We assemble floor-care robots for a large appliance maker, which reopens our price every year. It wants a robot for homes that vacuums and mops in one pass and finds its way by laser.

1. Volume is 300,000 a year. The ex-works cost aim is 90 US dollars, without dock and mop plate.
2. It must pass under furniture with 115 mm of clearance. The body may be 390 mm across, soft brushes aside, and must turn on the spot. Ready to run it weighs 4 kg at most.
3. It sweeps a path at least 350 mm wide, with 1,000 Pa of suction.
4. It holds 350 ml of dirt and 200 ml of water. Both are emptied without turning the robot over.
5. It drives at 0.25 m/s and crosses 15 mm door sills.
6. It uses our standard pack: 14.4 V, 2,600 mAh, 133 x 37.5 x 19.5 mm, 200 g. Rated input is 40 W, and a charge lasts 45 minutes.
7. It fits our dock, which gives 20 V at 1 A through two sprung contacts 76 mm apart. They meet the belly 45 mm behind the nose.
8. It carries our mop plate on two steel-faced pegs, 12 mm across, 3.5 mm high and 180 mm apart. The plate takes water at three points 58 mm apart, 26 mm ahead of the pegs.
9. It meets IEC 60335-2-2, with a class 1 laser. It stops at stairs and when lifted, and feels a frontal push of 5 N. A 12 mm test finger must not reach the fan.
10. Owners clear hair and change brushes and filter without tools.
11. We are a moulding and assembly house. Our tool room builds moulds with slides, but no unscrewing cores. Assembly is by hand, so fiddly groups must be built at side benches.

# The design

**What has to fit under 115 mm**

Turning on the spot settles the outline. A D-shaped body 390 mm wide would give the main brush more room, but with its axle 195 mm behind a square front its corners swing at √(195² + 195²) = 276 mm, a 552 mm circle. A round body turns in about its own width. I close the packing at 350 mm across the bumper, with the axles 3 mm behind the centre, so it turns in a 356 mm circle.

The laser must look over everything else. The belly lies 10 mm above the floor and the lid at 81 mm. The beam leaves at 87 mm, through a slit from 83 to 91 mm under a fixed cap, whose top is at 102 mm. A turret in the middle would see equally in all directions, but it would block a bin that lifts out upward. So the turret goes to the rear, over the blower, and the bin takes the middle. The water tank is a crescent round the tail, near the mop plate, and slides out backward. A combined bin and tank would save a latch, but the owner would then carry water every time he empties dust.

The pack stands on edge across the front, under the main board, and balances the tank.

**Sweeping wider than the body**

A roller between the wheels can't reach the edges. Two side brushes, 240 mm apart and reaching 78 mm from their axes, sweep 240 + 2 × 78 = 396 mm and throw the dirt inward. The roller has four chevron rows of tufts that work toward the inlet. Free, they reach 1 mm below the floor. The roller head doesn't float. A floating head would follow carpet better, but needs a flexible duct and more height.

Air goes from the roller through the bin and filter to a centrifugal impeller 54 mm across. At 15,000 rpm its rim runs at 1,571 rad/s × 0.027 m = 42 m/s. Taking 55 % of ρu² gives 0.55 × 1.2 × 42² ≈ 1,200 Pa. The air leaves through louvres in the left flank.

**Power, and where the money goes**

Forty watts is shared as 20 W for the blower, 10 W for the roller, 4 W for each wheel and 1 W for each side brush. Brushless motors throughout would last longer, but the cost aim rules them out. Only the blower, which runs fast and all the time, is brushless. The others are brushed; those of wheels, roller and side brushes drive spur gears, and the laser's drives a belt.

The same aim makes me share pieces between the sides: gears, hubs, tyres and the whole side-brush drive. One hobbed brass pinion serves the wheel and roller motors. Flame-retardant PC-ABS is kept for the chassis and hatch that enclose the pack; the top frame and the bumper's shell, skirt and strip are plain PC-ABS.

**Wheels that keep pushing on a sill**

With rigid axles, a sill under the belly would lift the tyres clear. Each 70 mm tyre therefore hangs on a trailing arm that swings 31°, which lets the axle drop 29 mm. A spring pulls with 11 N on a 39 mm lever, and the axle lies 55 mm behind the pivot, so it presses the tyre down with 11 × 39 / 55 = 7.8 N, and with less as the arm drops and the spring shortens. The robot's 3.49 kg, or 34 N, outweighs both springs, so on a flat floor the arms rest on or close to their upper stops and the ride height stays put.

For carpet I allow a drag of 20 % of the weight, 6.8 N. The four gear stages give 28/13 × 35/12 × 37/12 × 37/12 = 59.7. Rated torque is 0.14 N m a wheel, so the pair pushes with 2 × 0.14 / 0.035 = 8 N. At stall the motor gives 14 mN m × 59.7 × 0.7 ≈ 0.58 N m, or 17 N at each tyre, so grip will usually give out first.

The last mesh then carries 580 / 14.8 = 39 N. On a 4 mm face of module 0.8, with a form factor of 0.3, that is about 41 MPa in the acetal pinion, bearable for a stall but not for steady running. Acetal and nylon gears alternate along the train, since unlike plastics wear each other less. The axle runs in a sintered bush 8 mm across and 6 mm long. Half the robot's weight on the overhung tyre loads it with 17 × 23.8 / 12.8 = 32 N, or 0.7 MPa.

A cam on each arm holds a microswitch for the first 23° of drop. A sill therefore doesn't switch the drives off, but lifting does. Five infrared sensors look down for stairs.

**A bumper that feels from which side**

The front half of the rim floats on two pegs in diamond-shaped holes, with 4 mm of travel. Two switches look 35° outward, so a knock on one flank trips that side. The two springs hold the bumper out with about 2 N, rising to 4 N at full travel.

**What moulding asks of the shapes**

At 300,000 a year nearly every piece is injection moulded. Most walls are 2 to 3.2 mm with draft, and seats keep a short straight land where they must fit. Slides form the louvres, the hinge bores and the bin latch's window. Without unscrewing cores I mould no threads: thread-forming screws of 2 to 2.9 mm make their own. Glass-filled nylon carries the wheel gears and glass-filled PBT makes the other gearcases and the blower's housing. The bin is clear PC, so that its level shows. Two nickel-plated brass pads, 25 x 12 mm at 76 mm centres, meet the dock.

**Leads, assembly and service**

The board lies across the front, with its sockets along the edges. Most leads from the rear run forward between bin bay and wheel housings. The bumper's sensors share one lead, with a loop that lets a hand reach its socket.

The wheel, roller and side-brush gearboxes are built at side benches. Each cover lies flat with its pins pressed in, the gears are stacked on it, and the case closes over them. On the line, the chassis takes the belly parts and drives first, then pump, blower, board and side panels. The top frame comes next with the laser unit already in it, then bin, lid and bumper. Pack, roller, side brushes and tank go in last.

For the owner, the roller guard unlatches, the roller's end cap pulls off, the side brushes click on and the filter lifts out of the bin. The pack lies behind two screws.

**Check against the brief**

- Cost: not costed; a priced parts list must be set against the 90 dollars before release. Brushed motors, shared pieces and the sparing use of V0 material serve it.
- Size: met, at 102 mm high and 350 mm across. Turning on the spot drags the tail roller sideways, so on carpet that is to be tested.
- Mass: 3.49 kg is budgeted. Should 0.23 kg of water come on top, that makes 3.72 kg of the 4 kg allowed; the mop plate's mass is to be asked, and the whole to be weighed.
- Sweep: met, 396 mm. Suction: about 1,200 Pa estimated at full blower speed, and 1,000 Pa at full load, when the power limit below slows roller and blower; both to be tested.
- Dirt: met. The inside is about 151 × 75 × 48 mm, less 54 ml for the sloping inlet and 76 ml for the filter, so about 410 ml. Water: an estimated 228 ml to the brim, to be tested. Bin and tank come out with the robot on its wheels.
- Speed: met on hard floors, 75 rpm × 0.22 m = 0.275 m/s. On carpet with a nearly flat pack the motors slow down, so there it is to be tested.
- Sills: missed by the sum. A 15 mm sill passes under the bumper and meets a 30° ramp that lifts the nose about 5 mm. The caster, only 12 mm in radius, must still climb the other 10 mm. That takes a push of √(12² − 2²) / 2 = 5.9 times its load. With the nose up, the springs leave 34 − 2 × 7.8 = 18 N to caster and tail roller; half of that asks for 5.9 × 9 = 53 N, and both tyres give at most 34 N, at stall, and slip sooner. The tail roller, only 6.5 mm in radius, can't climb 10 mm at all once the tyres are past a narrow sill. This is the weakest point. Runners beside caster and tail roller, clear of dock and mop plate, must reach below the belly and do most of the lifting. How low they can go before they drag on carpet, and whether the tyres, which the springs then press down with only 2 × 7.8 = 16 N, can push them up the sill, is to be worked out and tested. The model that follows doesn't have these runners, and they hold up its release.
- Input: 40 W covers the motors at their ratings, and the electronics add about 5 W. The rated push asks 140 / (59.7 × 0.7) = 3.4 mN m of each wheel motor. At 12 V and 5,200 rpm, or 545 rad/s, it gives 22 mN m per ampere, so that takes 0.15 A besides its own friction, within the 0.33 A of its 4 W. At full-load currents of 2 × 0.33 + 0.9 + 2 × 0.1 + 1.4 = 3.2 A the motors alone take 46 W, which makes 51 W in all. That is 11 W too much, so the controller must measure the pack's draw, with a shunt that the board doesn't have yet, and hold it to 40 W by slowing the roller first, and the blower no further than 1,000 Pa allows. At full load wheels, side brushes and electronics take 10 + 3 + 5 = 18 W of it, and 1,000 Pa asks 20 × (1,000 / 1,200)^1.5 = 15 W of the blower. That leaves the roller 40 − 18 − 15 = 7 W of its 13 W. So 40 W is missed as drawn and met by the sum once the shunt is in; whether the roller still cleans carpet is to be tested.
- Running time: met by the sum only with that limit, to be tested. At 51 W the pack would last only 44 minutes; that limit makes it 37.4 Wh / 40 W = 56 minutes.
- Pack: it fits at its nominal size, but with only 0.1 mm to spare in height; its tolerances are to be asked, and the bay deepened to suit.
- Dock: met, with the pads at 76 mm centres and 45.5 mm behind the nose.
- Mop plate: not shown. The plate's sockets are 13 mm across at 180 mm centres, but the tank's floor lies 2 mm above the belly. Under a flat plate the pegs enter only 1.5 mm and stop 2.5 mm short of the magnets. The plate's shape is to be asked; if it is flat, sockets and magnets must come lower.
- Safety: the laser head is class 1, and the gaps before the fan are 7 mm at most, which keeps the 12 mm test finger out. The 5 N push, the stops at stairs and on lifting, and the rest of the standard are to be tested.
- Care without tools: met for roller, side brushes and filter. The caster is pressed in place, and the tail roller's bracket is screwed down from inside; both must be made to pull out, so that hair can be cleared from their axles.

Two more weak spots stay open. The fixed roller head will do less on deep carpet; what the buyer expects there is to be asked. In the guard's mould thin slivers of steel beside the barbs shut square and will wear first; they must become exchangeable inserts.

design.py (build123d, millimetres) builds the pieces and their assembly, and ends with product, the parts list, where each made piece names the folder of its shop programs. Its other words: bodies: what moves as one, the first standing still; joins: how the copies of a body hold; joints: a tree, each at 0 in the pose drawn; stops: copies that meet at the end of a range; couples: gears, screws, belts and cables; followers: pushed along until they touch; rolls: how it runs on the floor; springs: their two ends; cables: drawn only; order: each copy with the way it comes from, and how far; show: about six seconds of the product at work; along: threaded on before the wire is fixed; limbs: a latch, tab or flap that bends as part of its piece; yearly: how many are made in a year; spec: the ratings, loads, sizes and flows of such a product; drives: what moves each axis. Part 1 of 5:

FILE: design.py
"""Laser-navigating robot vacuum mop. It stands on its wheels; the nose points to -y and its left side to +x."""
import math

from build123d import *


SIDES = (1, -1)  # left, right
DRAFT, FULL_DRAFT, LAND, BOND = 0.6, 1, 2.9, 0.08  # a seat keeps a straight land; the play of a bonded one
SHUT_OFF, GATE_ROOM = 6, 0.4  # the lean of an edge along which a mould's halves shut; the room for a gate's stub
WALL, SKIN, VESSEL, THIN, RIB = 3.2, 3, 2.6, 2, 1.8  # chassis; covers; bin and tank lid; tank and small housings; ribs
PILOT, CLEAR, POST = 2.3, 3.2, 6  # for 2.9 thread-forming screws
SMALL_PILOT, SMALL_CLEAR, SMALL_POST = 1.75, 2.5, 5  # for 2.2 thread-forming screws
PIN, PIN_RUN, PIN_GRIP, TIGHT = 2, 2.1, 1.98, 0.01  # pins, their running and pressed holes; the grip of hinge pins under their knurl
LEAD_IN, PIN_STEP = 0.3, 1
COVE, RIB_COVE = 1.6, 0.8  # at the roots of the frames' walls, and of their ribs and posts

# Body
BUMPER_R, BODY_R, HEIGHT = 175, 172.5, 102
BELLY, BELLY_R, RIM, RIM_R = 10, 146, 18.5, 153
ROOT = BELLY - 1  # walls and posts rise from here and are trimmed by the belly
FLOOR = BELLY + WALL
RAMP, PAD_RAMP = (-121, -147), (-138, -152.7)  # the ramps at the caster and ahead of the charging pads, from belly to rim
FRONT_R, FRONT_Y = 162, 4  # the chassis' edge behind the bumper
SHOULDER = ((162, 2), (175, 15))  # bevel behind each end of the bumper
SPLIT, DECK, TOP = 52, 73.6, 81
CEILING, DECK_R = DECK - SKIN, 158.5
LID_R, SEAM, SEAM_GAP, LID_EDGE = 148, -59.8, 1, TOP - SKIN
HINGE, HINGE_PIN, HINGE_PIN_L, LID_OPEN, LID_MAGNET = (-56.5, 77.5), 1.5, 20, 97, (100, 92)
KNUCKLE_X, LUG_W, HEEL, LID_REST = (100, 110.6), 6, (-9.5, -3.6), 75.8  # the heel is measured from the hinge
KNUCKLE_FLOAT = 0.6  # the left knuckle locates the lid; the right one has this much more play each way
PANEL_END = 37.6  # degrees behind the x axis: side panels end and the tank begins
LOUVRES, LOUVRE_H, LOUVRE_SPAN = (24, 29, 34, 39), 2.2, (7, 35)
PANEL_SCREWS, PANEL_SEAT = ((163, 13.5), (163, 34.5)), 50  # radius and angle
TOWERS, TOWER_TOP = ((73, -123), (160, 13.5)), 47.4
CUP, CUP_SEAT = (116, 80), 28  # screws under the lid
CLIP_ANGLES, PANEL_PEG = (-148, -110, -70, -32), (120, -70)
BUTTON, BUTTON_HALF, BUTTON_TRAVEL, BUTTON_PLAY = (-66, -85), 9.5, 0.3, 0.4
LIGHT = (-44, -85)
MAIN_SWITCH, SWITCH_THROW, SWITCH_KNOB, SLIDER_STEM, SLIDER_PLAY = (-68, -52), 2, 2, 4.4, 0.7  # C&K OS102011, under the lid
PAIR_BUTTON, PAIR_HEIGHT = (-47, -51), 16  # the switch's long stem stands through the deck, under the lid
FLOOR_RIBS = (((16, -14), (16, 47), 19.5), ((48, -14), (48, 47), 19.5), ((0, 14), (79, 14), 19.5), ((0, 28), (79, 28), 19.5), ((65, -97), (72, -118), 40), ((77, -127), (85, -132), 38),
              ((80, 20), (100, 20), 27), ((104, 105), (128, 105), 30), ((128, 45), (128, 106), 21), ((22, -125), (22, -151), 30))  # from, to and top
DECK_RIBS = (((78, 48), (143, 48)), ((64, 48), (64, 112)), ((64, 62), (137, 62)), ((128, 48), (128, 78)))
EYE_Z, EYE_W, EYE_H = 60.5, 50, 10  # rear window
EYE_GATE = (EYE_W / 2 - 2, EYE_Z)

# Belly
HATCH_X, HATCH_Y, HATCH_SCREW = 69, (-121, -68.5), (60, -122)
HATCH_HOOK_X, HATCH_HOOK_W, HATCH_LEDGE, HATCH_LAP = 38, 14, (-72.3, 14.6), 2  # two hooks hold the hatch's rear edge on ledges (y, z)
PAD_X, PAD_Y, PAD_L, PAD_W, PAD_T, PAD_TAB = 38, -129.5, 25, 12, 0.4, 4
PAD_SEAM = (2.2, 1.6)  # its two edges, from the pad
CLIFFS = ((150.5, -90), (157.8, -14), (157.8, -166), (163.5, 26), (163.5, 154))  # radius and angle
CLIFF_L, CLIFF_W = 25, 8
CASTER_Y, CASTER_WELL, CASTER_ROOF, CASTER_TRAIL, CASTER_D, CASTER_W = -121, 42, 35.5, 7.5, 24, 19
STEM_D, STEM_TOP, STEM_L, STEM_FLOAT = 4, 44, 16.6, 0.2
TAIL_Y, TAIL_D, TAIL_W, TAIL_SCREW, TAIL_SEAT = 137.5, 13, 19, (23, 132), 21.5
SOLE_X, SOLE_Y, SOLE_SEAT, SOLE_EAR, SOLE_SCREW = (103, 133), (-63, -44), 14.6, 1.6, (136.5, -52)  # caps under the arms' pivots
WATER_Y, WATER_HOLES, CHANNEL_TOP, CHANNEL_INLET = 53, (-58, 0, 58), 16, -52
DRAINS = ((0, 34), (89, 34), (89, 61), (0, 127))
LABEL_W, LABEL_FIELDS = 50, ((-4.5, 15.5), (76, 107))  # shallow fields for the labels, from and to y
BATTERY_Y, BATTERY, BATTERY_ROOF, BATTERY_LEAD = -85, (133, 19.5, 37.5), 50.6, -12  # four 18650 cells
PLUG, PLUG_BODY, PLUG_BAY, PLUG_ROOF = (-38.5, -104), (9.8, 5.8), (25, 20), 24  # the pack's plug, in a finger bay under the hatch
SPEAKER, SPEAKER_D, SPEAKER_Z = (163.5, 162), 15, 31.5  # radius and angle, behind the right louvres
PUMP, PUMP_SEAT, PUMP_SCREWS = (-56, 94), 35, ((-11.5, -6), (11.5, 6))

# Bumper
BUMPER_LOW, BUMPER_END, BUMPER_TRAVEL, STRIP_T, STRIP_R = 16, -3.5, 4, 2, 157
WINDOW_Z, WINDOW_ROUNDS, WINDOW_END = (29, 67), (17, 15), -16
STRIP_SCREWS, STRIP_SCREW_R = (-4.5, -27, -53, -77, -103, -127, -153, -175.5), 166.5
BUMPER_SWAY = BUMPER_TRAVEL / 2
BEVEL_R, BEVEL = 168.8, 20.5  # outside this radius the underside rises by so many degrees, and rides up an 18 mm sill
PEG, PEG_D = (157, -19), 4  # two pegs float in diamond holes, whose front corners centre the bumper
RETURN_X, RETURN_Y, RETURN_Z, RETURN_D = 26, (-147, -164.5), 33, 6  # return springs
BUMP_SWITCH, BUMP_Z, BUMP_TURN, STRIKER, SWITCH_HOLES = (62.5, -140), 40, 35, (4, 11.25), 3.25  # each switch looks outward by BUMP_TURN
PROXIMITY = (-15, -42, -90, -138, -165)  # infrared sensors behind the window

# Drive wheels: (y, z) of each axis, and the x of each face on the left side
TYRE_D, TYRE_W, TYRE_X, TREADS, TREAD_DEPTH, HUB_R = 70, 20, 105, 24, 1.1, 30.6
AXLE, PIVOT, DROP = (3, 35), (-52, 27), 31
WHEEL_MOTOR, HOOK, HOOK_R, ANCHOR_Y, ANCHOR_D = (-50, 47), (-56, 66), 3.5, 36, 4
RIM_KEY, RIM_KEYS, TYRE_ROOM = 1.2, 12, 3.2  # the bead and ribs that lock the tyre on its hub; the room over the tread
ARM_X, CASE_DEPTH = 127, 10.8
GEAR_LIFT, GEAR_STACK, GEAR_FACE = 2.4, 8, 3.4
WHEEL_STAGES = ((0.5, 13, 28), (0.6, 12, 35), (0.7, 12, 37), (0.8, 12, 37))  # module, pinion, wheel
SHIFT, BACKLASH = 0.3, 0.16  # in modules
ARM_SCREWS = ((-8, 56.7), (-40.7, 27.8), (21, 42))
TRUNNION, SPINDLE, SQUARE = 6, 8, 5.6
WELL_X, WELL_Y, HOUSING_TOP, HOUSING_T = (99.2, 145.4), (-67.5, 46.5), 67, 2.8
HOUSING_SCREWS = ((95, -17), (95, 42), (149.6, -1))
DROP_SWITCH_X, CAM_R, CAM_NUB, CAM_DWELL = 119, 36.2, 70, 23  # the arm's cam holds the lever, which lies at CAM_NUB degrees, until the wheel has nearly dropped
CAN_D, CAN_SCREWS, CAN_SHAFT = 27.7, 8, 2  # 300-series can motors: two M2.5 holes 16 apart

# Roller
ROLLER, ROLLER_X, ROLLER_L, CORE_R, RIDGE_R, TUFT_R, TWIST, ROWS = (-46, 19), -5, 159, 9, 11.2, 20, 120, 4  # free, the tufts reach 1 below the floor, on which they bend
TUFT_PITCH, TUFT_HOLE, TUFT_DEPTH = 4.4, 1.8, 2.4  # each tuft is held by its staple, whose ends cut into the wall of the hole
FLANGE_D, FLANGE_T, CORE_BORE, END_BORE, END_L = 27, 2.5, 11, 14.2, 4.5
DRIVE_RACE, DRIVE_RACE_Z, DRIVE_BUSH = (10, 15, 4), 1, (5, 8, 3)  # sealed bearing 6700 and a sintered bush carry the drive gear
TUNNEL_R, TUNNEL_X, CAP_X, CAP_SIZE = 21, (-92, 83.8), (-92.5, -87.5), 16
ROLLER_MOTOR, DRIVE_X = (-56, 57), 84
ROLLER_STAGES = ((0.5, 13, 44), (0.7, 13, 26), (0.7, 26, 26))
DRIVE_SCREWS, DRIVE_EARS, DRIVE_FOOT, DRIVE_SEAT, DRIVE_EAR = ((-69, 44.8), (-32.7, 32)), (-74.5, -27), 6, 24, 2.6
GUARD_X, GUARD_Y, GUARD_Z, MOUTH_X, MOUTH_Y = (-100, 88), (-70, -7), 7.5, (-87.5, 77.5), (-64.3, -27.7)
LATCHES, TONGUES, CATCH = (-71.5, 65.5), (-76.5, 76.5), 17
WIRES, WIRE_D, WIRE_Y, WIRE_CRANK = (-33, 23), 1, (-66.6, -25.9), 9
THROAT_X, THROAT_Y, CHUTE, GASKET_T = (-27, 33), (-33, -21.5), 15, 2.5  # the bin's chute lies on y + z = CHUTE

# Side brushes
BRUSH, BRUSH_HUB, BRUSH_REACH, BRUSH_TURN, DISH_R, ARM_END, ARM_Z = (120, -87), 27, 78, 27, 42, 39, 4.5
ARM_SLOPE, PRESSED = 17, 0.2  # a free side tuft would end 7 below the floor; bristles and lip are drawn as it presses them, and this far into it
BRUSH_STAGES = ((0.5, 12, 60), (0.5, 10, 60))
BOX_TURN, BOX_Z, BOX_RIM, BOX_T, BOX_EARS = 23, 21.8, 31.3, 1.8, ((33, 18.5), (33, -18.5))
SMALL_CAN_D, SMALL_CAN_SCREWS = 24.4, 8.5  # two M2 holes 17 apart

# Bin, blower and tank
BIN_X, BIN_Y, BIN_Z, BIN_STEP, BAY_TOP = 78, (-35, 45.7), (19.5, 72), -17, 44
HANDLE, HANDLE_X = (11, 76), 60  # over the bin's centre of mass
BIN_RIM, BIN_MID, BIN_NICHE = 70.6, 5, (84.6, 14, 52)  # hinge and latch lie at y = BIN_MID, in niches of the well (x, half width, floor)
COVER_HINGE, COVER_KNUCKLE, COVER_OPEN, BIN_CATCH, BIN_BARB, FLAP_OPEN = (-80.4, BIN_RIM), 11.6, 130, 60, 1, 55
FILTER_W, FILTER_H, FILTER_T = 96, 49.6, 16
BIN_BACK = BIN_Y[1] - VESSEL
OUTLET_X, OUTLET_Z, MOUTH = 30, (41, 54), 48
GRILLE_BARS, GRILLE_PITCH, GRILLE_BAR = 7, 7.5, (1.3, 6)  # keep fingers from the impeller when the bin is out
BLOWER, SCROLL_Z, IMPELLER_R, BLADES, INLET_D = (0, 99), (18, 39), 27, 9, 36
BLOWER_SCREWS, SNOUT_X = ((-34, 121), (37.5, 108), (-35, 75)), 124
TANK_X, TANK_Y, TANK_Z, BULGE_Y, BULGE_R, BULGE_X = 102.5, 67, (12, 44), 63, 84, 78
SOCKET, VENT, VENT_TURN, VENT_SCREW = (90, 79), (77, 123), -43, 12.5
LATCH_X, LATCH_FOOT = 22, 37
LATCH_ROOT, LATCH_Z, LATCH_T = 150, 48.9, 2.2
LATCH_WEB, LATCH_GROOVE = 1, 6  # a groove under the root leaves the web in which the latch bends
FILLER, SPIGOT, ELBOW = (-84, 116), (-90, 30), 7.5  # (x, y) and (x, z)
DOME_TOP, BRIDGE_TOP = 50.4, 47.8  # the tank's lid is domed over both wings, and a lower bridge under the latch joins the domes

# Laser turret
TURRET, CAP_HALF, CAP_Z, PLATEAU, NOTCH_R, CAP_POST_R = (0, 113), 46, 91, 83, 55, 43
LASER_Z, LASER_MOTOR, LASER_SCREWS = 59, (-50, 96), ((42, 72), (40, 142))
BELT_Z, BELT_D, ROTOR_PITCH, PULLEY_PITCH, ROTOR_TOP, ROTOR_R, BEAM_Z, BEAM_X = 66.5, 2, 62, 11, 74, 35, 87, 12

# Main board
BOARD_Z, BOARD_T, BOARD_HOLE = 57, 1.6, 2.7
BOARD_OUTLINE = ((-63, -140), (63, -140), (67, -134), (67, -117), (79, -117), (79, -127), (88, -127), (88, -77), (-26, -77), (-26, -39.5),
                 (-88, -39.5), (-88, -127), (-79, -127), (-79, -117), (-67, -117), (-67, -134))
BOARD_SCREWS = ((84, -122), (-84, -122), (-79, -44), (-33, -44), (48, -93), (-56, -93))
COMPUTER, COMPUTER_SCREWS = (-57, -60, 46), ((-25.5, 0), (25.5, 0))  # under the board's lobe
# Sockets: the mouth at the board's edge, the way it looks, and the number of pins
SOCKETS = {
    **{f"{side} {name}": ((s * 88, y), 90 - 90 * s, pins) for s, side in zip(SIDES, ("left", "right"))
       for name, y, pins in (("wheel", -84.5, 6), ("drop", -94.5, 2), ("cliff", -104.5, 4), ("brush", -114, 2))},
    "pump": ((-88, -52.5), 180, 2), "laser motor": ((-88, -60), 180, 2), "dock": ((-88, -68.5), 180, 3),
    "battery": ((BATTERY_LEAD, -77), 90, 5), "blower": ((4, -77), 90, 4), "laser": ((17, -77), 90, 5), "roller": ((30, -77), 90, 2), "computer": ((-26, -60), 0, 10),
    "right bump": ((-42, -140), 270, 2), "speaker": ((-34, -140), 270, 3), "pads": ((-24, -140), 270, 3), "bumper": ((0, -140), 270, 7), "nose cliff": ((31, -140), 270, 3), "left bump": ((42, -140), 270, 2),
}


def polar(r, angle, centre=(0, 0)):
    return centre[0] + r * math.cos(math.radians(angle)), centre[1] + r * math.sin(math.radians(angle))


def bearing(a, b):
    return math.degrees(math.atan2(b[1] - a[1], b[0] - a[0]))


def meet(a, ra, b, rb):
    """The point ra from a and rb from b, to the right of the line from a to b."""
    d = math.dist(a, b)
    return polar(ra, bearing(a, b) - math.degrees(math.acos((ra * ra + d * d - rb * rb) / (2 * ra * d))), a)


def both(*points):
    return [(s * x, y) for s in SIDES for x, y in points]


def lean(height):
    return height * math.tan(math.radians(DRAFT))


def span(stage):
    return stage[0] * (stage[1] + stage[2]) / 2


def phases(axes, stages):
    """The angle of each gear of a train at which its teeth lie in its neighbour's gaps."""
    angles = [0]
    for a, b, (_, small, large) in zip(axes, axes[1:], stages):
        angles.append(bearing(a, b) + 180 + 180 / large - (angles[-1] - bearing(a, b)) * small / large)
    return angles


def on_x(x, at, way=1, turn=0):
    """A place whose z runs along x, through at = (y, z)."""
    return Plane((x, *at), (0, *polar(1, turn)), (way, 0, 0)).location


def on_z(at, z, way=1, turn=0):
    return Plane((*at, z), (*polar(1, turn), 0), (0, 0, way)).location


def on_y(x, y, z, way=1):
    return Plane((x, y, z), (1, 0, 0), (0, way, 0)).location


def by_switch(along, out=0):
    """A point measured from the left bump switch: along its case, and out toward the bumper."""
    return polar(out, BUMP_TURN - 90, polar(along, BUMP_TURN, BUMP_SWITCH))


def by_switches(along=0, out=0):
    return [on_z(at, 0, 1, s * BUMP_TURN) for s, at in zip(SIDES, both(by_switch(along, out)))]


_first = polar(span(WHEEL_STAGES[0]), -35, WHEEL_MOTOR)
_second = polar(span(WHEEL_STAGES[1]), 25, _first)
WHEEL_AXES = (WHEEL_MOTOR, _first, _second, meet(_second, span(WHEEL_STAGES[2]), AXLE, span(WHEEL_STAGES[3])), AXLE)
WHEEL_PHASES = phases(WHEEL_AXES, WHEEL_STAGES)
WHEEL_MOTOR_TURN = bearing(*WHEEL_AXES[:2]) + 90
HOOK_DROPPED = polar(math.dist(PIVOT, HOOK), bearing(PIVOT, HOOK) - DROP, PIVOT)
_cluster = polar(span(ROLLER_STAGES[0]), -50, ROLLER_MOTOR)
ROLLER_AXES = (ROLLER_MOTOR, _cluster, meet(_cluster, span(ROLLER_STAGES[1]), ROLLER, span(ROLLER_STAGES[2])), ROLLER)
ROLLER_PHASES = phases(ROLLER_AXES, ROLLER_STAGES)
ROLLER_MOTOR_TURN = bearing(*ROLLER_AXES[:2]) + 90
BRUSH_AXES = ((span(BRUSH_STAGES[0]) + span(BRUSH_STAGES[1]), 0), (span(BRUSH_STAGES[1]), 0), (0, 0))
BRUSH_PHASES = phases(BRUSH_AXES, BRUSH_STAGES)
BOX_TURNS = (180 + BOX_TURN, -BOX_TURN)
BOXES = [on_z(at, 0, 1, turn) for at, turn in zip(both(BRUSH), BOX_TURNS)]
_tooth = 360 / BRUSH_STAGES[1][2]
BRUSH_TURNS = [BRUSH_TURN + math.remainder(turn + BRUSH_PHASES[2] - BRUSH_TURN, _tooth) for turn in BOX_TURNS]  # on the nearest tooth
TUFT_Z = [z for k in range(17) if abs((z := TUFT_PITCH * (k + 0.5)) - (WIRES[1] - ROLLER_X)) > 3]  # none under the guard's wires
TUFTS = [Pos(0, 0, s * z) * Rot(0, 0, 360 * k / ROWS + TWIST * z / (ROLLER_L / 2)) * Rot(0, 90, 0) for k in range(ROWS) for z in TUFT_Z for s in SIDES]
CAP_POSTS = [polar(CAP_POST_R, 45 + 90 * k, TURRET) for k in range(4)]
COMPUTER_POSTS = [(COMPUTER[0] + x, COMPUTER[1] + y) for x, y in COMPUTER_SCREWS]
CLIFF_PLACES = [on_z(polar(r, a), 0, 1, a + 90) for r, a in CLIFFS]


def in_box(box, at):
    return tuple((box * Pos(*at)).position)[:2]


# Sketches and features

def rect(x0, x1, y0, y1, r=0):
    with BuildSketch() as sketch:
        with Locations(((x0 + x1) / 2, (y0 + y1) / 2)):
            Rectangle(abs(x1 - x0), abs(y1 - y0))
        if r:
            fillet(sketch.vertices(), r)
    return sketch.sketch


def tile(w, h, at=(0, 0), r=0):
    return rect(at[0] - w / 2, at[0] + w / 2, at[1] - h / 2, at[1] + h / 2, r)


def disc(d, *points):
    with BuildSketch() as sketch:
        with Locations(*(points or [(0, 0)])):
            Circle(d / 2)
    return sketch.sketch


def outline(points):
    """A polygon; a third number rounds that corner."""
    flat = [tuple(p[:2]) for p in points]
    clockwise = sum((b[0] - a[0]) * (b[1] + a[1]) for a, b in zip(flat, flat[1:] + flat[:1])) > 0
    with BuildSketch() as sketch:
        Polygon(*(flat[::-1] if clockwise else flat), align=None)
        for x, y, r in (p for p in points if len(p) > 2):
            fillet(sketch.vertices().sort_by_distance((x, y, 0))[0], r)
    return sketch.sketch


def hull(*circles):
    """The outline round circles (centre, radius), listed anticlockwise."""
    pairs = list(zip(circles, circles[1:] + circles[:1]))
    ways = [bearing(a, b) - math.degrees(math.acos((ra - rb) / math.dist(a, b))) for (a, ra), (b, rb) in pairs]
    with BuildSketch() as sketch:
        with BuildLine():
            for ((a, ra), (b, rb)), before, way in zip(pairs, ways[-1:] + ways, ways):
                CenterArc(a, ra, before, (way - before) % 360)
                Line(polar(ra, way, a), polar(rb, way, b))
        make_face()
    return sketch.sketch


def slot(a, b, width):
    return hull((a, width / 2), (b, width / 2))


def wedge(a0, a1, reach=300):
    return outline([(0, 0), *(polar(reach, a0 + (a1 - a0) * k / 3) for k in range(4))])


def squircle(half, at=(0, 0), less=0):
    """A square with bowed sides and full corners; less moves the outline inward."""
    bow = 1.63 * half
    with BuildSketch() as sketch:
        for k in range(4):
            with Locations(Location(polar(bow - half, 90 * k, at), 90 * k)):
                Circle(bow - less, mode=Mode.INTERSECT if k else Mode.ADD)
        fillet(sketch.vertices(), 0.65 * half - less)
    return sketch.sketch


def teeth(module, count, shift=0):
    """Involute teeth of 20 degrees, the first on +x."""
    pressure = math.radians(20)
    pitch = module * count / 2
    base, tip, root = pitch * math.cos(pressure), pitch + module * (1 + shift), pitch - module * (1.25 - shift)
    low = max(base, root)

    def flank(r, k, side):
        roll = math.acos(min(base / r, 1))
        half = (math.pi / 2 + 2 * shift * math.tan(pressure) - BACKLASH / 2) / count + math.tan(pressure) - pressure - math.tan(roll) + roll
        return polar(r, 360 * k / count + side * math.degrees(half))

    edges = []
    for k in range(count):
        for side in SIDES:
            edges.append(Edge.make_three_point_arc(*(flank(r, k, side) for r in (low, (low + tip) / 2, tip))))
            if root < base:
                edges.append(Edge.make_line(flank(root, k, side), flank(base, k, side)))
        edges += [Edge.make_line(flank(tip, k, -1), flank(tip, k, 1)), Edge.make_line(flank(root, k, 1), flank(root, k + 1, -1))]
    return Face(Wire(edges))


def prism(sketch, z0, z1, draft=DRAFT):
    """A sketch, or a list of them, at height z0, drawn to z1 and narrowing by the draft on the way."""
    solids = []
    for face in [f for one in (sketch if isinstance(sketch, list) else [sketch]) for f in one.faces()]:
        solid = Solid.extrude(Pos(0, 0, z0) * face, (0, 0, z1 - z0))
        if draft:
            sides = [f for f in solid.faces() if abs(f.normal_at().Z) < 0.5]
            solid = solid.draft(sides, Plane((0, 0, z0), z_dir=(0, 0, z1 - z0)), draft)
        solids.append(solid)
    return Part(solids)


def boss(sketch, z0, z1, draft=DRAFT):
    add(prism(sketch, z0, z1, draft))


def pocket(sketch, z0, z1, draft=DRAFT):
    add(prism(sketch, z0, z1, draft), mode=Mode.SUBTRACT)


def level_edges(part, z):
    return part.edges().filter_by(lambda edge: all(abs((edge @ t).Z - z) < 0.01 for t in (0, 0.3, 1)))


def inside_corners(part):
    """The edges at which two faces meet in a hollow corner, square or nearly so."""
    sides = {}
    for face in part.faces():
        for edge in face.edges():
            sides.setdefault(edge, []).append((face.normal_at(edge @ 0.5), edge % 0.5))
    return [edge for edge, ((one, along), *other) in sides.items() if other and one.cross(other[0][0]).dot(along) < -0.8]


def tub(sketch, z0, z1, r, draft=DRAFT):
    """A prism whose far end is rounded."""
    with BuildPart() as body:
        boss(sketch, z0, z1, draft)
        fillet(level_edges(body.part, z1), r)
    return body.part


def rooted(walls, z, r, way=1):
    """Walls that stand on (1) or hang from (-1) a level at z, with their roots and inside corners rounded."""
    floor = prism(tile(900, 900), z, z - 100 * way, 0)
    with BuildPart() as body:
        add(walls)
        add(floor)
        fillet(inside_corners(body.part), r)
        remove(floor)
    return body.part


def holes(d, points, z0, z1):
    pocket(disc(d, *points), z0, z1, 0)


def pilots(d, points, z0, z1):
    pocket(disc(d, *points), z0, z1)


def seat(d, at, mouth, floor):
    """A bore that fits on a straight land at its floor and opens toward its mouth."""
    land = floor + math.copysign(LAND, mouth - floor)
    holes(d, [at], floor, land)
    pocket(disc(d, at), land, mouth, -FULL_DRAFT)


def remove(*solids):
    add(list(solids), mode=Mode.SUBTRACT)


def turned(profile, at=(0, 0), seam=0):
    """A profile of (radius, z) turned about an upright axis."""
    return Pos(*at) * Rot(0, 0, seam) * Solid.revolve(Plane.XZ * outline(profile).face(), 360, Axis.Z)


def lead_in(d, points, z, way, size=LEAD_IN):
    """Chamfers at the mouths of bores that run up (1) or down (-1) from z."""
    end = z + way * (size + 0.1)
    remove(*[turned([(0, z), (d / 2 + size, z), (d / 2 - 0.1, end), (0, end)], at) for at in points])


def journal(d, z0, z1, size=0.5):
    """A shaft end on the z axis, chamfered at z1."""
    add(turned([(0, z0), (d / 2, z0), (d / 2, z1 - math.copysign(size, z1 - z0)), (d / 2 - size, z1), (0, z1)]))


def along_x(sketch, x0, x1, draft=0):
    """A sketch in (y, z), drawn along x."""
    return Plane.YZ * prism(sketch, x0, x1, draft)


def along_y(sketch, y0, y1, draft=0):
    """A sketch in (x, z), drawn along y."""
    return Plane.XZ * prism(sketch, -y0, -y1, draft)


def mirrored(part, about=Plane.YZ):
    with BuildPart() as twin:
        add(part)
        mirror(about=about, mode=Mode.REPLACE)
    return twin.part


# Chassis and belly

def rear_plan(r, less=0):
    (x0, y0), (x1, y1) = SHOULDER
    y0, y1 = y0 + less, y1 + 1.4 * less
    corner = [(x1, y1)] if less else [(x1 - 4.1, y1 - 4.1, 8), (x1, y1 + 13)]  # blended on the outside
    half = [(x0 - 0.4 * less, y0), *corner, (x1, 200)]
    return Rot(0, 0, -90) * disc(2 * r) & outline(half + [(-x, *rest) for x, *rest in half[::-1]])


def floating(at, d, way=1):
    """All that a round sweeps as the bumper floats: straight back, and back toward either side."""
    corners = ((0, 0), (BUMPER_SWAY, BUMPER_SWAY), (0, BUMPER_TRAVEL), (-BUMPER_SWAY, BUMPER_SWAY))
    return hull(*[((at[0] + way * x, at[1] + way * y), d / 2) for x, y in corners])


def spring_funnel(at, half, back, front):
    """The plan of a bumper spring's pocket, which flares so that the spring can lean."""
    side = [(half, back), (half, -6), (half + 1.6, -11.7)] + ([(half + 1.6, front)] if front < -11.7 else [])
    return outline([(at[0] + s * x, at[1] + y) for s in SIDES for x, y in side[::s]])


def tank_plan(more=0):
    """The crescent that the tank fills, open to the rear."""
    bulge = disc(2 * (BULGE_R - more), (0, BULGE_Y)) & rect(more - BULGE_X, BULGE_X - more, 0, 200)
    with BuildSketch() as plan:
        add(rect(-TANK_X - more, TANK_X + more, TANK_Y - more, 200) - bulge)
        fillet(plan.vertices().group_by(Axis.Y)[0], 5 + more)
    return plan.sketch


def hatch_plan(more=0):
    plate = rect(-HATCH_X - more, HATCH_X + more, HATCH_Y[0] - more, HATCH_Y[1] + more, 2 + more)
    return plate + disc(11 + 2 * more, *both(HATCH_SCREW)) - disc(CASTER_WELL + 3.6 - 2 * more, (0, CASTER_Y))


def sole_plan(side, more=0):
    (x0, x1), (y0, y1), (x, y) = SOLE_X, SOLE_Y, SOLE_SCREW
    return rect(side * (x0 - more), side * (x1 + more), y0 - more, y1 + more, 1.5 + more) + slot((side * (x1 - 2), y), (side * x, y), 6.4 + 2 * more)


def well_plan(side, less=0):
    (x0, x1), (y0, y1) = WELL_X, WELL_Y
    return outline([(side * (x0 + less), y0 + less, 4 - less), (side * (x1 - less), y0 + less, 8 - less), (side * (x1 - less), y1 - less, 8 - less), (side * (x0 + less), y1 - less, 4 - less)])


def above_belly(lift):
    """All that lies above the belly's outer face, or above its inner face when lifted by a wall."""
    belly, rim, less = BELLY + lift, RIM + lift, lift / 2
    with BuildPart() as room:
        add(turned([(0, belly), (BELLY_R - less, belly), (RIM_R - less, rim), (180, rim), (180, 90), (0, 90)], seam=90))
        nose, skid = (along_x(outline([(foot, 0), (foot, belly), (top, rim), (-190, rim), (-190, 0)]), -180, 180) for foot, top in (RAMP, PAD_RAMP))
        between = PAD_X - PAD_L / 2 - 3.5 + less
        remove(nose & prism(rect(-between, between, -190, 0), belly, rim + 1, 20), skid)  # the ramps ahead of the pads lift the nose over a sill
        boss(rect(-17 + less, 17 - less, -142 + less, RAMP[0], 3), belly + 2.5, rim + 1, -25)  # fairing ahead of the caster
        with BuildSketch(Plane.XZ, mode=Mode.PRIVATE) as dish:
            with BuildLine():
                Polyline((DISH_R, belly), (DISH_R + 2, belly - 2), (DISH_R + 2, 0), (0, 0), (0, rim), (16, rim))
                ThreePointArc((16, rim), (30, rim - 2.8), (DISH_R, belly))
            make_face()
        remove(*[Pos(*at) * Rot(0, 0, -90) * Solid.revolve(dish.sketch.face(), 360, Axis.Z) for at in both(BRUSH)])
        for s in SIDES:  # islands above the wheel soles
            boss(rect(s * (SOLE_X[0] - 1.5 + less), s * (SOLE_X[1] + 1.5 - less), SOLE_Y[0] - 1.5 + less, SOLE_Y[1] - 2), SOLE_SEAT + lift, rim + 1, -20)
    return room.part


def tunnel(more):
    y, z = ROLLER
    arch = hull(((y, z), TUNNEL_R + more), ((y, z - 30), TUNNEL_R + more + 0.5))
    body = (along_x(arch, TUNNEL_X[0] - 5, TUNNEL_X[1] + 5) & prism(rect(TUNNEL_X[0] - more, TUNNEL_X[1] + 0.6 * (not more), -80, -10), ROOT - (not more), 60)).solid()
    return body if more else body.fillet(COVE, body.faces().sort_by(Axis.X)[0].edges().sort_by(Axis.Z)[1:])


def below_chute(level):
    return along_x(outline([(-50, level + 50), (level, 0), (-50, 0)]), -100, 100)


def channel_plan(width):
    return slot((WATER_HOLES[0], WATER_Y), (WATER_HOLES[-1], WATER_Y), width)

def make_chassis():
    (hx0, hx1), (hy0, hy1), (roller_y, roller_z) = THROAT_X, THROAT_Y, ROLLER
    floor_posts = [(TAIL_SEAT, both(TAIL_SCREW)), (PUMP_SEAT, [(PUMP[0] + x, PUMP[1] + y) for x, y in PUMP_SCREWS]), (PIVOT[1], both(*HOUSING_SCREWS[:2])),
                   (DRIVE_SEAT, [(DRIVE_X + DRIVE_FOOT, y) for y in DRIVE_EARS]), (CUP_SEAT, both(CUP)), (SCROLL_Z[1] - THIN, BLOWER_SCREWS)]
    rim_posts = [(BOX_RIM - BOX_T, [in_box(box, ear) for box in BOXES for ear in BOX_EARS]), (PANEL_SEAT, both(*[polar(*p) for p in PANEL_SCREWS])), (PIVOT[1], both(HOUSING_SCREWS[2]))]
    (ledge_y, ledge_z), hooks, hook = HATCH_LEDGE, (-HATCH_HOOK_X, HATCH_HOOK_X), HATCH_HOOK_W / 2 + 0.4
    front, belly, pad_end = Pos(0, FRONT_Y) * Rot(0, 0, 90) * disc(2 * FRONT_R), above_belly(0), PAD_X + PAD_L / 2
    with BuildPart() as chassis:
        ears = [place * tile(CLIFF_L + 7, CLIFF_W + 4.4, r=2) for place in CLIFF_PLACES[:3]] + [disc(13, *both((PEG[0], PEG[1] + 0.5)))]
        boss((front & rect(-160.5, 160.5, -180, 1.7)) + rect(-159, 159, 0, 8) + rear_plan(BODY_R - WALL, WALL) + ears, ROOT, RIM + WALL, 0)
        remove(above_belly(WALL))
        with BuildPart():  # front wall, with the seats of the bumper's springs and switches
            spans = wedge(-126, -118) + wedge(-109, -98) + wedge(-82, -71) + wedge(-62, -54)
            boss(Pos(0, FRONT_Y) * ((disc(2 * FRONT_R - 1) - disc(2 * (FRONT_R - WALL) - 1)) & spans), RIM, 38)
            seats, bed = both((RETURN_X, RETURN_Y[0])), RETURN_Z - RETURN_D / 2
            boss([spring_funnel(at, 5.3, 2.4, -11.7) - spring_funnel(at, 3, -lean(RETURN_Z - ROOT), -13) for at in seats], ROOT, 38)  # their cheeks take a knock on the bumper
            pocket([spring_funnel(at, 3.3, -3, -18) for at in seats], bed, 40, -DRAFT)
            boss([rect(a - 1, a + 1, b - 7.5, b + 1) for a, b in seats], ROOT, bed)
            boss([place * tile(12, 4.8, r=1) for place in by_switches()], ROOT, BUMP_Z)
            boss(disc(1.9, *both(by_switch(-SWITCH_HOLES))), BUMP_Z, BUMP_Z + 3, 0)
        with BuildPart():  # ledges of hatch and soles, battery well, caster well and the speaker's stand
            boss([sole_plan(s, THIN) for s in SIDES], ROOT, SOLE_SEAT + 2.6)
            boss(disc(SMALL_POST, *both(SOLE_SCREW)), SOLE_SEAT, SOLE_SEAT + 6.7)
            boss(rect(-HATCH_X - WALL, HATCH_X + WALL, HATCH_Y[0] - 1.5, HATCH_Y[1]) + disc(15, *both(HATCH_SCREW)), ROOT, FLOOR + THIN, 0)
            boss(disc(SMALL_POST, *both(HATCH_SCREW)), ROOT, 21)
            add(rooted([tub(tile(BATTERY[0] + 1.2 + 2 * WALL, BATTERY[1] + 1.2 + 2 * WALL, (0, BATTERY_Y), 2.2 + WALL), ROOT, BATTERY_ROOF + WALL, COVE + WALL),
                        prism(tile(PLUG_BAY[0] + 2 * VESSEL, PLUG_BAY[1] + 2 * VESSEL, PLUG, 5.6), ROOT, PLUG_ROOF + VESSEL)], FLOOR + THIN, COVE))
            boss(disc(CASTER_WELL + 2 * THIN, (0, CASTER_Y)) + rect(-11.5, 11.5, CASTER_Y, BATTERY_Y), ROOT, CASTER_ROOF + WALL)
            add(rooted(prism(disc(STEM_D + 5, (0, CASTER_Y)), CASTER_ROOF, STEM_TOP), CASTER_ROOF + WALL, COVE))
            boss(Rot(0, 0, SPEAKER[1]) * rect(SPEAKER[0] - VESSEL, SPEAKER[0], -6, 6), RIM, SPEAKER_Z + 5)
        with BuildPart():  # roller tunnel, throat, catches of the guard and bin bay
            bay = rect(-BIN_X - 0.2 - WALL, BIN_X + 0.2 + WALL, -30, BIN_Y[1] + 0.3 + WALL) - rect(-BIN_X - 0.2, BIN_X + 0.2, -40, BIN_Y[1] + 0.3)
            cap_seat = prism(rect(-WELL_X[0] - 0.5, CAP_X[1], roller_y - 11.4, roller_y + 11.4), ROOT, roller_z + CAP_SIZE / 2 + WALL)
            throat = prism(rect(hx0 - WALL, hx1 + WALL, hy0 - WALL, hy1 + WALL, 4), ROOT, 60) & below_chute(CHUTE - GASKET_T * math.sqrt(2))
            add(rooted([prism(bay - rect(-90, -70, GUARD_Y[1] - 3, GUARD_Y[1] + 4), ROOT, BAY_TOP), tunnel(WALL), cap_seat, throat], FLOOR, COVE))
            pocket(rect(TUNNEL_X[1], WELL_X[0], -80, -10), ROOT, 60, -DRAFT)
            pocket(rect(-OUTLET_X - 6, OUTLET_X + 6, 40, 55), SCROLL_Z[1] - 1.5, 50, -DRAFT)
            pocket(rect(-WELL_X[0] - 1, -WELL_X[0] + 0.3, -60, -30), PIVOT[1], 40, 0)
            boss([rect(x - 11, x + 11, GUARD_Y[1] + 1.6, 9.4) for x in LATCHES] + [rect(x - 3.5, x + 3.5, GUARD_Y[0] - 5, GUARD_Y[0] - 2.6) for x in TONGUES], ROOT, CATCH)
            ribs = [prism(slot((s * a[0], a[1]), (s * b[0], b[1]), RIB - 0.3), top, ROOT, -DRAFT) for a, b, top in FLOOR_RIBS for s in SIDES]
            add([rooted(ribs[:8], FLOOR, RIB_COVE), *ribs[8:]])  # the grid under the bin, and the gussets
        with BuildPart():  # wheel wells, water channel, tank bay, screw towers and posts
            add(rooted(prism([well_plan(s) for s in SIDES], PIVOT[1], ROOT, -DRAFT), FLOOR, COVE))
            pocket([well_plan(s, HOUSING_T) for s in SIDES], PIVOT[1], ROOT)
            remove(prism(rect(DRIVE_X, WELL_X[0], roller_y - 14, roller_y + 12.5), PIVOT[1], ROOT))  # clear of the roller's gear cover
            boss(channel_plan(6.4) - channel_plan(3), FLOOR, CHANNEL_TOP, 0)
            add(rooted(prism(tank_plan(WALL) & disc(2 * (BODY_R - 4)), ROOT, TANK_Z[1]), FLOOR, COVE))
            boss(disc(12.4, *both(*TOWERS)), ROOT, TOWER_TOP)
            boss([slot(tower, post, 4.4) for tower, post in zip(both(TOWERS[0]), BOARD_SCREWS)], ROOT, TOWER_TOP - 1)
            add([rooted(prism(disc(POST - 0.4, *points), top, ROOT, -DRAFT), FLOOR, RIB_COVE) for top, points in floor_posts])
            add([prism(disc(POST - 0.4, *points), top, ROOT, -DRAFT) for top, points in [*rim_posts, (BOARD_Z, BOARD_SCREWS), (COMPUTER[2], COMPUTER_POSTS)]])
        add(belly, mode=Mode.INTERSECT)
        with BuildPart(mode=Mode.SUBTRACT):  # wells that open to the floor
            boss(tank_plan(), ROOT, 60, -DRAFT)
            boss(hatch_plan(0.3) + tile(2 * (0.3 + GATE_ROOM), 6, (HATCH_X, sum(HATCH_Y) / 2)), ROOT, BELLY + THIN, 0)  # notched for the gates of hatch and soles
            boss([sole_plan(s, 0.2) + tile(4, 2 * (0.2 + GATE_ROOM), (s * sum(SOLE_X) / 2, SOLE_Y[1])) for s in SIDES], SOLE_SEAT, ROOT, -FULL_DRAFT)
            boss([rect(s * (SOLE_X[0] + 3), s * (SOLE_X[1] - 3), SOLE_Y[0] + 3, SOLE_Y[1] - 3, 1) for s in SIDES], ROOT, RIM + WALL, 0)
            add(tub(tile(BATTERY[0] + 1.2, BATTERY[1] + 1.2, (0, BATTERY_Y), 2.2), ROOT, BATTERY_ROOF, COVE))
            add(tub(tile(PLUG_BAY[0], PLUG_BAY[1] + 5, (PLUG[0], PLUG[1] + 2.5), 3), ROOT, PLUG_ROOF, VESSEL / 2))
            boss([rect(x - hook, x + hook, ledge_y - 4, ledge_y) for x in hooks], ROOT, ledge_z + 2.4)
            add(tub(disc(CASTER_WELL, (0, CASTER_Y)), ROOT, CASTER_ROOF, COVE))
            add(tunnel(0))
            flare = [(roller_y + s * (TUNNEL_R + more), z) for s in SIDES for more, z in ((1.3, ROOT), (-0.5, roller_z + 4))[::s]]
            add(along_x(outline(flare), TUNNEL_X[1] - 1.5, TUNNEL_X[1] + 1.8))  # the tunnel's open end, under the guard
            boss(rect(CAP_X[0] - 4.9, CAP_X[1], roller_y - 8.3, roller_y + 8.3), ROOT, roller_z + CAP_SIZE / 2 + 0.05)
            boss(rect(hx0, hx1, hy0, hy1, 1.6), ROOT, 60)
            boss([rect(x - 7.5, x + 7.5, GUARD_Y[1], 7) for x in LATCHES], ROOT, CATCH - 2.4)
            boss(disc(8, *both(*TOWERS)), ROOT, TOWER_TOP - WALL)
        wheel = [(TYRE_X - 2, -36.5), (WELL_X[1] - 2.8, -36.5), (WELL_X[1] - 2.8, 27), (ARM_X, 27), (ARM_X, 43), (TYRE_X - 2, 43)]
        remove(
            prism([rect(x - 11.5, x + 11.5, GUARD_Y[1] - 1.2, GUARD_Y[1] + 1.6) for x in LATCHES], ROOT, FLOOR + 0.5, 0),
            prism([rect(x - 3.5, x + 3.5, GUARD_Y[0] - 2.6, GUARD_Y[0] + 0.2) for x in TONGUES], ROOT, FLOOR + 1, 0),
            prism(rect(TUNNEL_X[1] - 0.3, DRIVE_X + CASE_DEPTH + THIN + 0.4, roller_y - 14, roller_y + 12.5), ROOT, FLOOR + 3, 0),
            prism([outline([(s * x, y) for x, y in wheel]) for s in SIDES], ROOT, PIVOT[1] + 1, -DRAFT),
            *[along_x(hull((PIVOT, TRUNNION / 2 + 0.1), ((PIVOT[0], 40), TRUNNION / 2 + 0.5)), s * (WELL_X[0] - 0.5), s * (WELL_X[1] + 1)) for s in SIDES],
            prism([floating(at, PEG_D + 0.1) for at in both(PEG)], RIM - 1, RIM + 4, 0),
            prism([tile(1.8, PAD_TAB + 0.6, at) for at in both(*[(PAD_X + s * (PAD_L / 2 - 0.3), PAD_Y) for s in SIDES])], ROOT, FLOOR + 1, 0),
            prism([place * tile(CLIFF_L + 0.2, CLIFF_W + 0.2) for place in CLIFF_PLACES], ROOT, RIM + 5, 0),
            prism(tile(TAIL_W + 10, TAIL_D + 0.6, (0, TAIL_Y), 1), ROOT, TANK_Z[1] + 1, -DRAFT),
            prism(tile(PLUG_BODY[0] + 0.2, PLUG_BODY[1] + 0.2, PLUG), PLUG_ROOF - 1, PLUG_ROOF + VESSEL, 0),
            prism([rect(x - hook, x + hook, ledge_y - 0.5, ledge_y + HATCH_LAP + 0.6) for x in hooks], ledge_z, 60, -DRAFT),
            along_y(hull((SPIGOT, 2.5), ((SPIGOT[0], 60), 3)), TANK_Y - 4, TANK_Y + 2))
        with BuildPart(mode=Mode.SUBTRACT):  # shallow fields of the belly: seams round the pads, labels, water outlets, finger room at the latches, notches behind the strip
            outer, inner = (rect(-pad_end - gap, pad_end + gap, PAD_Y - PAD_W / 2 - gap, 0, 2.8 + gap) for gap in PAD_SEAM)
            boss((outer - inner) & rect(-60, 60, -150, HATCH_Y[0]), ROOT, BELLY + 0.4, 0)
            boss([rect(-LABEL_W / 2, LABEL_W / 2, *field, 2) for field in LABEL_FIELDS], ROOT, BELLY + 0.3, 0)
            boss(channel_plan(10) - disc(4.6, *[(x, WATER_Y) for x in WATER_HOLES]), ROOT, BELLY + 0.5, 0)
            boss([rect(x, math.copysign(95, x), GUARD_Y[1] + 0.5, 3) for x in LATCHES], ROOT, BELLY + 0.6, 0)
            boss([Rot(0, 0, a) * rect(154.2, 160, -7, 7) for a in (-66, -114)], RIM - 0.4, RIM + 0.8, 0)
        drilling = [(CLEAR, both(*TOWERS), ROOT, TOWER_TOP), (STEM_D + 0.15, [(0, CASTER_Y)], CASTER_ROOF, STEM_TOP), (12, both(BRUSH), RIM - 1, RIM + 4),
                    (2, [(x, WATER_Y) for x in WATER_HOLES], ROOT, FLOOR), (3, DRAINS, ROOT, FLOOR)]
        screwed = [(SMALL_PILOT + 0.1, both(HATCH_SCREW), BELLY + THIN, 19.5), (SMALL_PILOT, both(SOLE_SCREW), SOLE_SEAT, SOLE_SEAT + 5.6), (SMALL_PILOT, COMPUTER_POSTS, COMPUTER[2], COMPUTER[2] - 6.5),
                   (SMALL_PILOT, BOARD_SCREWS, BOARD_Z, BATTERY_ROOF + 0.9), (1.55, both(by_switch(SWITCH_HOLES)), BUMP_Z, BUMP_Z - 6),
                   *[(PILOT, points, top, top - (7.8 if top < PIVOT[1] else 12)) for top, points in floor_posts],
                   *[(PILOT, points, top, max(RIM + 1.3, top - 13)) for top, points in rim_posts]]
        remove(*[prism(disc(d, *points), z0, z1, 0) for d, points, z0, z1 in drilling], *[prism(disc(d, *points), z0, z1) for d, points, z0, z1 in screwed])
    return chassis.part


def countersink(points, z):
    remove(*[turned([(0, z), (2.2, z), (2.2, z + 0.2), (SMALL_CLEAR / 2, z + 1.15), (SMALL_CLEAR / 2, z + 3), (0, z + 3)], at) for at in points])


def make_battery_hatch():
    (y, z), top, edge = HATCH_LEDGE, BELLY + THIN, HATCH_Y[1] - 0.3
    with BuildPart() as hatch:
        boss(hatch_plan(), BELLY, top, 0)
        remove(along_x(outline([(y, top), (edge, top - 0.5), (edge, ROOT), (edge + 1, ROOT), (edge + 1, top + 1), (y, top + 1)]), -80, 80))  # lets the hatch swing in on its hooks
        for x in (-45, -15, 15, 45):  # ribs under the pack
            boss(tile(1.2, BATTERY[1], (x, BATTERY_Y)), top, BATTERY_ROOF - BATTERY[2] - 0.1, 0)
        hook = outline([(y - 2.3, top - 1), (y - 0.2, top - 1), (y - 0.2, z + 0.05), (y + HATCH_LAP - 0.5, z + 0.05), (y + HATCH_LAP, z + 0.4), (y + HATCH_LAP, z + 1.9), (y - 2.2, z + 1.9, 1)])
        for x in (-HATCH_HOOK_X, HATCH_HOOK_X):
            add(along_x(hook, x - 10, x + 10) & prism(tile(HATCH_HOOK_W, 20, (x, y)), top - 1, z + 3))
        countersink(both(HATCH_SCREW), BELLY)
    return hatch.part


def make_left_wheel_sole():
    crown, radius = -48, 34
    with BuildPart() as sole:
        boss(sole_plan(1), SOLE_SEAT, BELLY - 1, FULL_DRAFT)
        add(along_x(disc(2 * radius, (crown, BELLY + radius)), 0, 200), mode=Mode.INTERSECT)
        pocket(rect(SOLE_X[1] + 0.2, 200, *SOLE_Y), SOLE_SEAT - SOLE_EAR, BELLY - 1, -FULL_DRAFT)
        pocket(rect(SOLE_X[0] + 2, SOLE_X[1] - 2, crown - 9.5, SOLE_Y[1] - 2, 1), SOLE_SEAT, SOLE_SEAT - THIN, 0)
        holes(SMALL_CLEAR, [SOLE_SCREW], BELLY, SOLE_SEAT)
    return sole.part


def make_right_wheel_sole():
    return mirrored(make_left_wheel_sole())


PAD_BEND, PAD_RISE, PAD_FOLD = 0.4, WALL, 2.5


def pad_blank(folded):
    """A charging pad whose two tabs stand straight, or are folded down on the floor inside."""
    x, r, t = PAD_L / 2 - PAD_T / 2, PAD_BEND + PAD_T / 2, PAD_T
    with BuildPart() as pad:
        boss(outline([(-x + r, -PAD_W / 2, 3), (x - r, -PAD_W / 2, 3), (x - r, PAD_W / 2, 1), (-x + r, PAD_W / 2, 1)]), 0, t, 0)
        top = t + PAD_RISE + t / 2
        tip = [(x, top), (x - PAD_FOLD, top)] if folded else [(x, top + PAD_FOLD - r * (2 - math.pi / 2))]
        with BuildSketch(Plane.XZ):
            with BuildLine():
                FilletPolyline((x - 2, t / 2), (x, t / 2), *tip, radius=r)
            trace(line_width=t)
            mirror(about=Plane.YZ)
        extrude(amount=PAD_TAB / 2, both=True)
    return pad.part


def make_charging_pad():
    return pad_blank(True)


def make_channel_cover():
    with BuildPart() as cover:
        boss(Pos(0, -WATER_Y) * channel_plan(6.4), 0, 1.6, 0)
        boss(Pos(0, -WATER_Y) * channel_plan(2.9), 0, -0.8, 0)  # tongue of the weld
        boss(disc(3.3, (CHANNEL_INLET, 0)), 1.6, 8, FULL_DRAFT)  # for 2.5 x 4 tube
        pocket(disc(1.3, (CHANNEL_INLET, 0)), -0.8, 8)
    return cover.part


def make_caster_fork():
    r, top, y, z = CASTER_WELL / 2 - 1.3, CASTER_ROOF - 0.1, -CASTER_TRAIL, CASTER_D / 2
    room = rect(-CASTER_W / 2 - 0.6, CASTER_W / 2 + 0.6, -30, y + z + 0.8, 1.5)
    with BuildPart() as fork:
        add(turned([(0, 8.5), (r - 0.2, 8.5, 9), (r, 27), (0, 27)], seam=-90))
        remove(turned([(0, 10.5), (r - 2.2, 10.5, 7), (r - 2, 27), (0, 27)], seam=-90))
        add(prism(rect(-CASTER_W / 2 - 3.4, CASTER_W / 2 + 3.4, -30, y + z + 3), 8.5, 27) & turned([(0, 8.6), (r - 0.3, 8.6, 9), (r - 0.1, 27), (0, 27)], seam=-90))
        remove(tub(room, 8, CASTER_D + 1, THIN / 2))
        add(rooted(prism(disc(9), 27, top), 27, THIN / 2))
        holes(STEM_D - 0.05, [(0, 0)], STEM_TOP + STEM_FLOAT - STEM_L, top)  # the bore's floor stops the stem, and so sets the swivel's end float
        holes(2, [(0, 0)], CASTER_D + 1, top)
        lead_in(STEM_D - 0.05, [(0, 0)], top, -1)
        remove(along_x(disc(PIN_GRIP, (y, z)), -r, r))
    return fork.part


def barrel(d, width, crown):
    """A barrel roller, cored from both faces round its hub."""
    r, h = d / 2, width / 2
    with BuildPart() as roller:
        with BuildSketch(Plane.XZ):
            with BuildLine():
                Polyline((r - crown, h), (PIN_RUN / 2, h), (PIN_RUN / 2, -h), (r - crown, -h))
                ThreePointArc((r - crown, -h), (r, 0), (r - crown, h))
            make_face()
        revolve(axis=Axis.Z)
        for s in SIDES:
            pocket(disc(2 * (r - crown) - 2.6) - disc(5 if d > 20 else 4.6), s * h, s * 1, FULL_DRAFT)
            pocket(disc(PIN_RUN), s * 3.8, s * h, -FULL_DRAFT)
    return roller.part


def make_caster_wheel():
    return barrel(CASTER_D, CASTER_W, 2.2)


def make_tail_roller():
    return barrel(TAIL_D, TAIL_W, 1.2)


def make_caster_stem():
    with BuildPart() as stem:
        add(turned([(0, 0), (STEM_D / 2 - 0.3, 0), (STEM_D / 2, 0.6), (STEM_D / 2, STEM_L), (3.5, STEM_L), (3.5, STEM_L + 1.5, 0.4), (0, STEM_L + 1.5)]))
    return stem.part


def make_tail_bracket():
    z, half = TAIL_D / 2, TAIL_W / 2 + 0.5
    ears = both((TAIL_SCREW[0], TAIL_SCREW[1] - TAIL_Y))
    with BuildPart() as bracket:
        for s in SIDES:
            add(along_x(hull(((0, z), 2.6), ((0, TAIL_SEAT), 3.7)), s * half, s * (half + 4)) & prism(rect(s * half, s * (half + 4), -7, 7), TAIL_SEAT, 0))
        boss(rect(-half - 4, half + 4, -3.8, 4.6) + [slot(ear, (s * (half + 3), -0.5), 9) for s, ear in zip(SIDES, ears)], TAIL_SEAT, TAIL_SEAT + WALL, FULL_DRAFT)
        pocket(disc(CLEAR, *ears), TAIL_SEAT, TAIL_SEAT + WALL, -DRAFT)
        remove(along_x(disc(PIN_GRIP, (0, z)), -20, 20))
    return bracket.part


# Top, lid and flanks

def plateau_plan(r):
    return hull((TURRET, r), ((0, 260), r + 62))


def frame_body(less):
    """The top frame's outer body, or the room under it when less by a wall."""
    low = SPLIT - bool(less)
    flank = [(BODY_R - 0.2 - less, low), (BODY_R - 0.5 - less, 69 - 0.4 * less)]
    with BuildPart() as body:
        add(turned([(0, low), flank[0], (*flank[1], 5 - less), (160.5 - 0.4 * less, TOP - less), (156 + 0.5 * less, TOP - less), (151 + 0.5 * less, DECK - less, COVE + less), (0, DECK - less)], seam=-90))
        cone = turned([(0, low), *flank, (158.6 - 0.4 * less - 0.96, PLATEAU + 1 - less), (0, PLATEAU + 1 - less)], seam=-90)
        plateau = prism(plateau_plan(NOTCH_R + 1.5 - 1.2 * less), DECK - less - 1, PLATEAU - less, 35)
        plateau = ((plateau if less else rooted(plateau, DECK, COVE)) & cone & prism(disc(2 * 160.2 - less), 0, 100, 0)).solid()
        add(plateau.fillet(COVE, level_edges(plateau, PLATEAU - less)) if less else plateau)
        add(prism(rear_plan(180, less), low, 100), mode=Mode.INTERSECT)
    return body.part


def eye_plan(more=0):
    return slot((EYE_H / 2 - EYE_W / 2, EYE_Z), (EYE_W / 2 - EYE_H / 2, EYE_Z), EYE_H + 2 * more)


def lugs(side, more=0):
    """From and to x of the two lugs that hold a knuckle of the lid between them."""
    inner, outer = KNUCKLE_X[0] - 0.2, KNUCKLE_X[1] + 0.2
    return [(side * (inner - LUG_W - more), side * (inner + more)), (side * (outer - more), side * (outer + LUG_W + more))]


PIN_END = (sum(KNUCKLE_X) - HINGE_PIN_L) / 2


def hinge_bore(side, d, step=0):
    """It ends in the inner lug, where a step to a smaller hole stops the pin."""
    bore = along_x(disc(d, HINGE), side * PIN_END, side * 200)
    return bore + along_x(disc(step, HINGE), side * (PIN_END - 3), side * 200) if step else bore


def wheel_skirt(side, less):
    """Round the openings for tyre and spring in a wheel housing's roof."""
    corners = ((101.3 + less, -21.5 + less), (124.2 + less, -21.5 + less), (124.2 + less, -62 + less), (142.6 - less, -62 + less), (142.6 - less, 44 - less), (101.3 + less, 44 - less))
    return outline([(side * x, y) for x, y in corners])


def heel_stop(z):
    """Where the heel's underside lies at this height when the lid stands open."""
    angle = math.radians(LID_OPEN)
    return HINGE[0] + (z - HINGE[1]) / math.tan(angle) - HEEL[1] / math.sin(angle), z
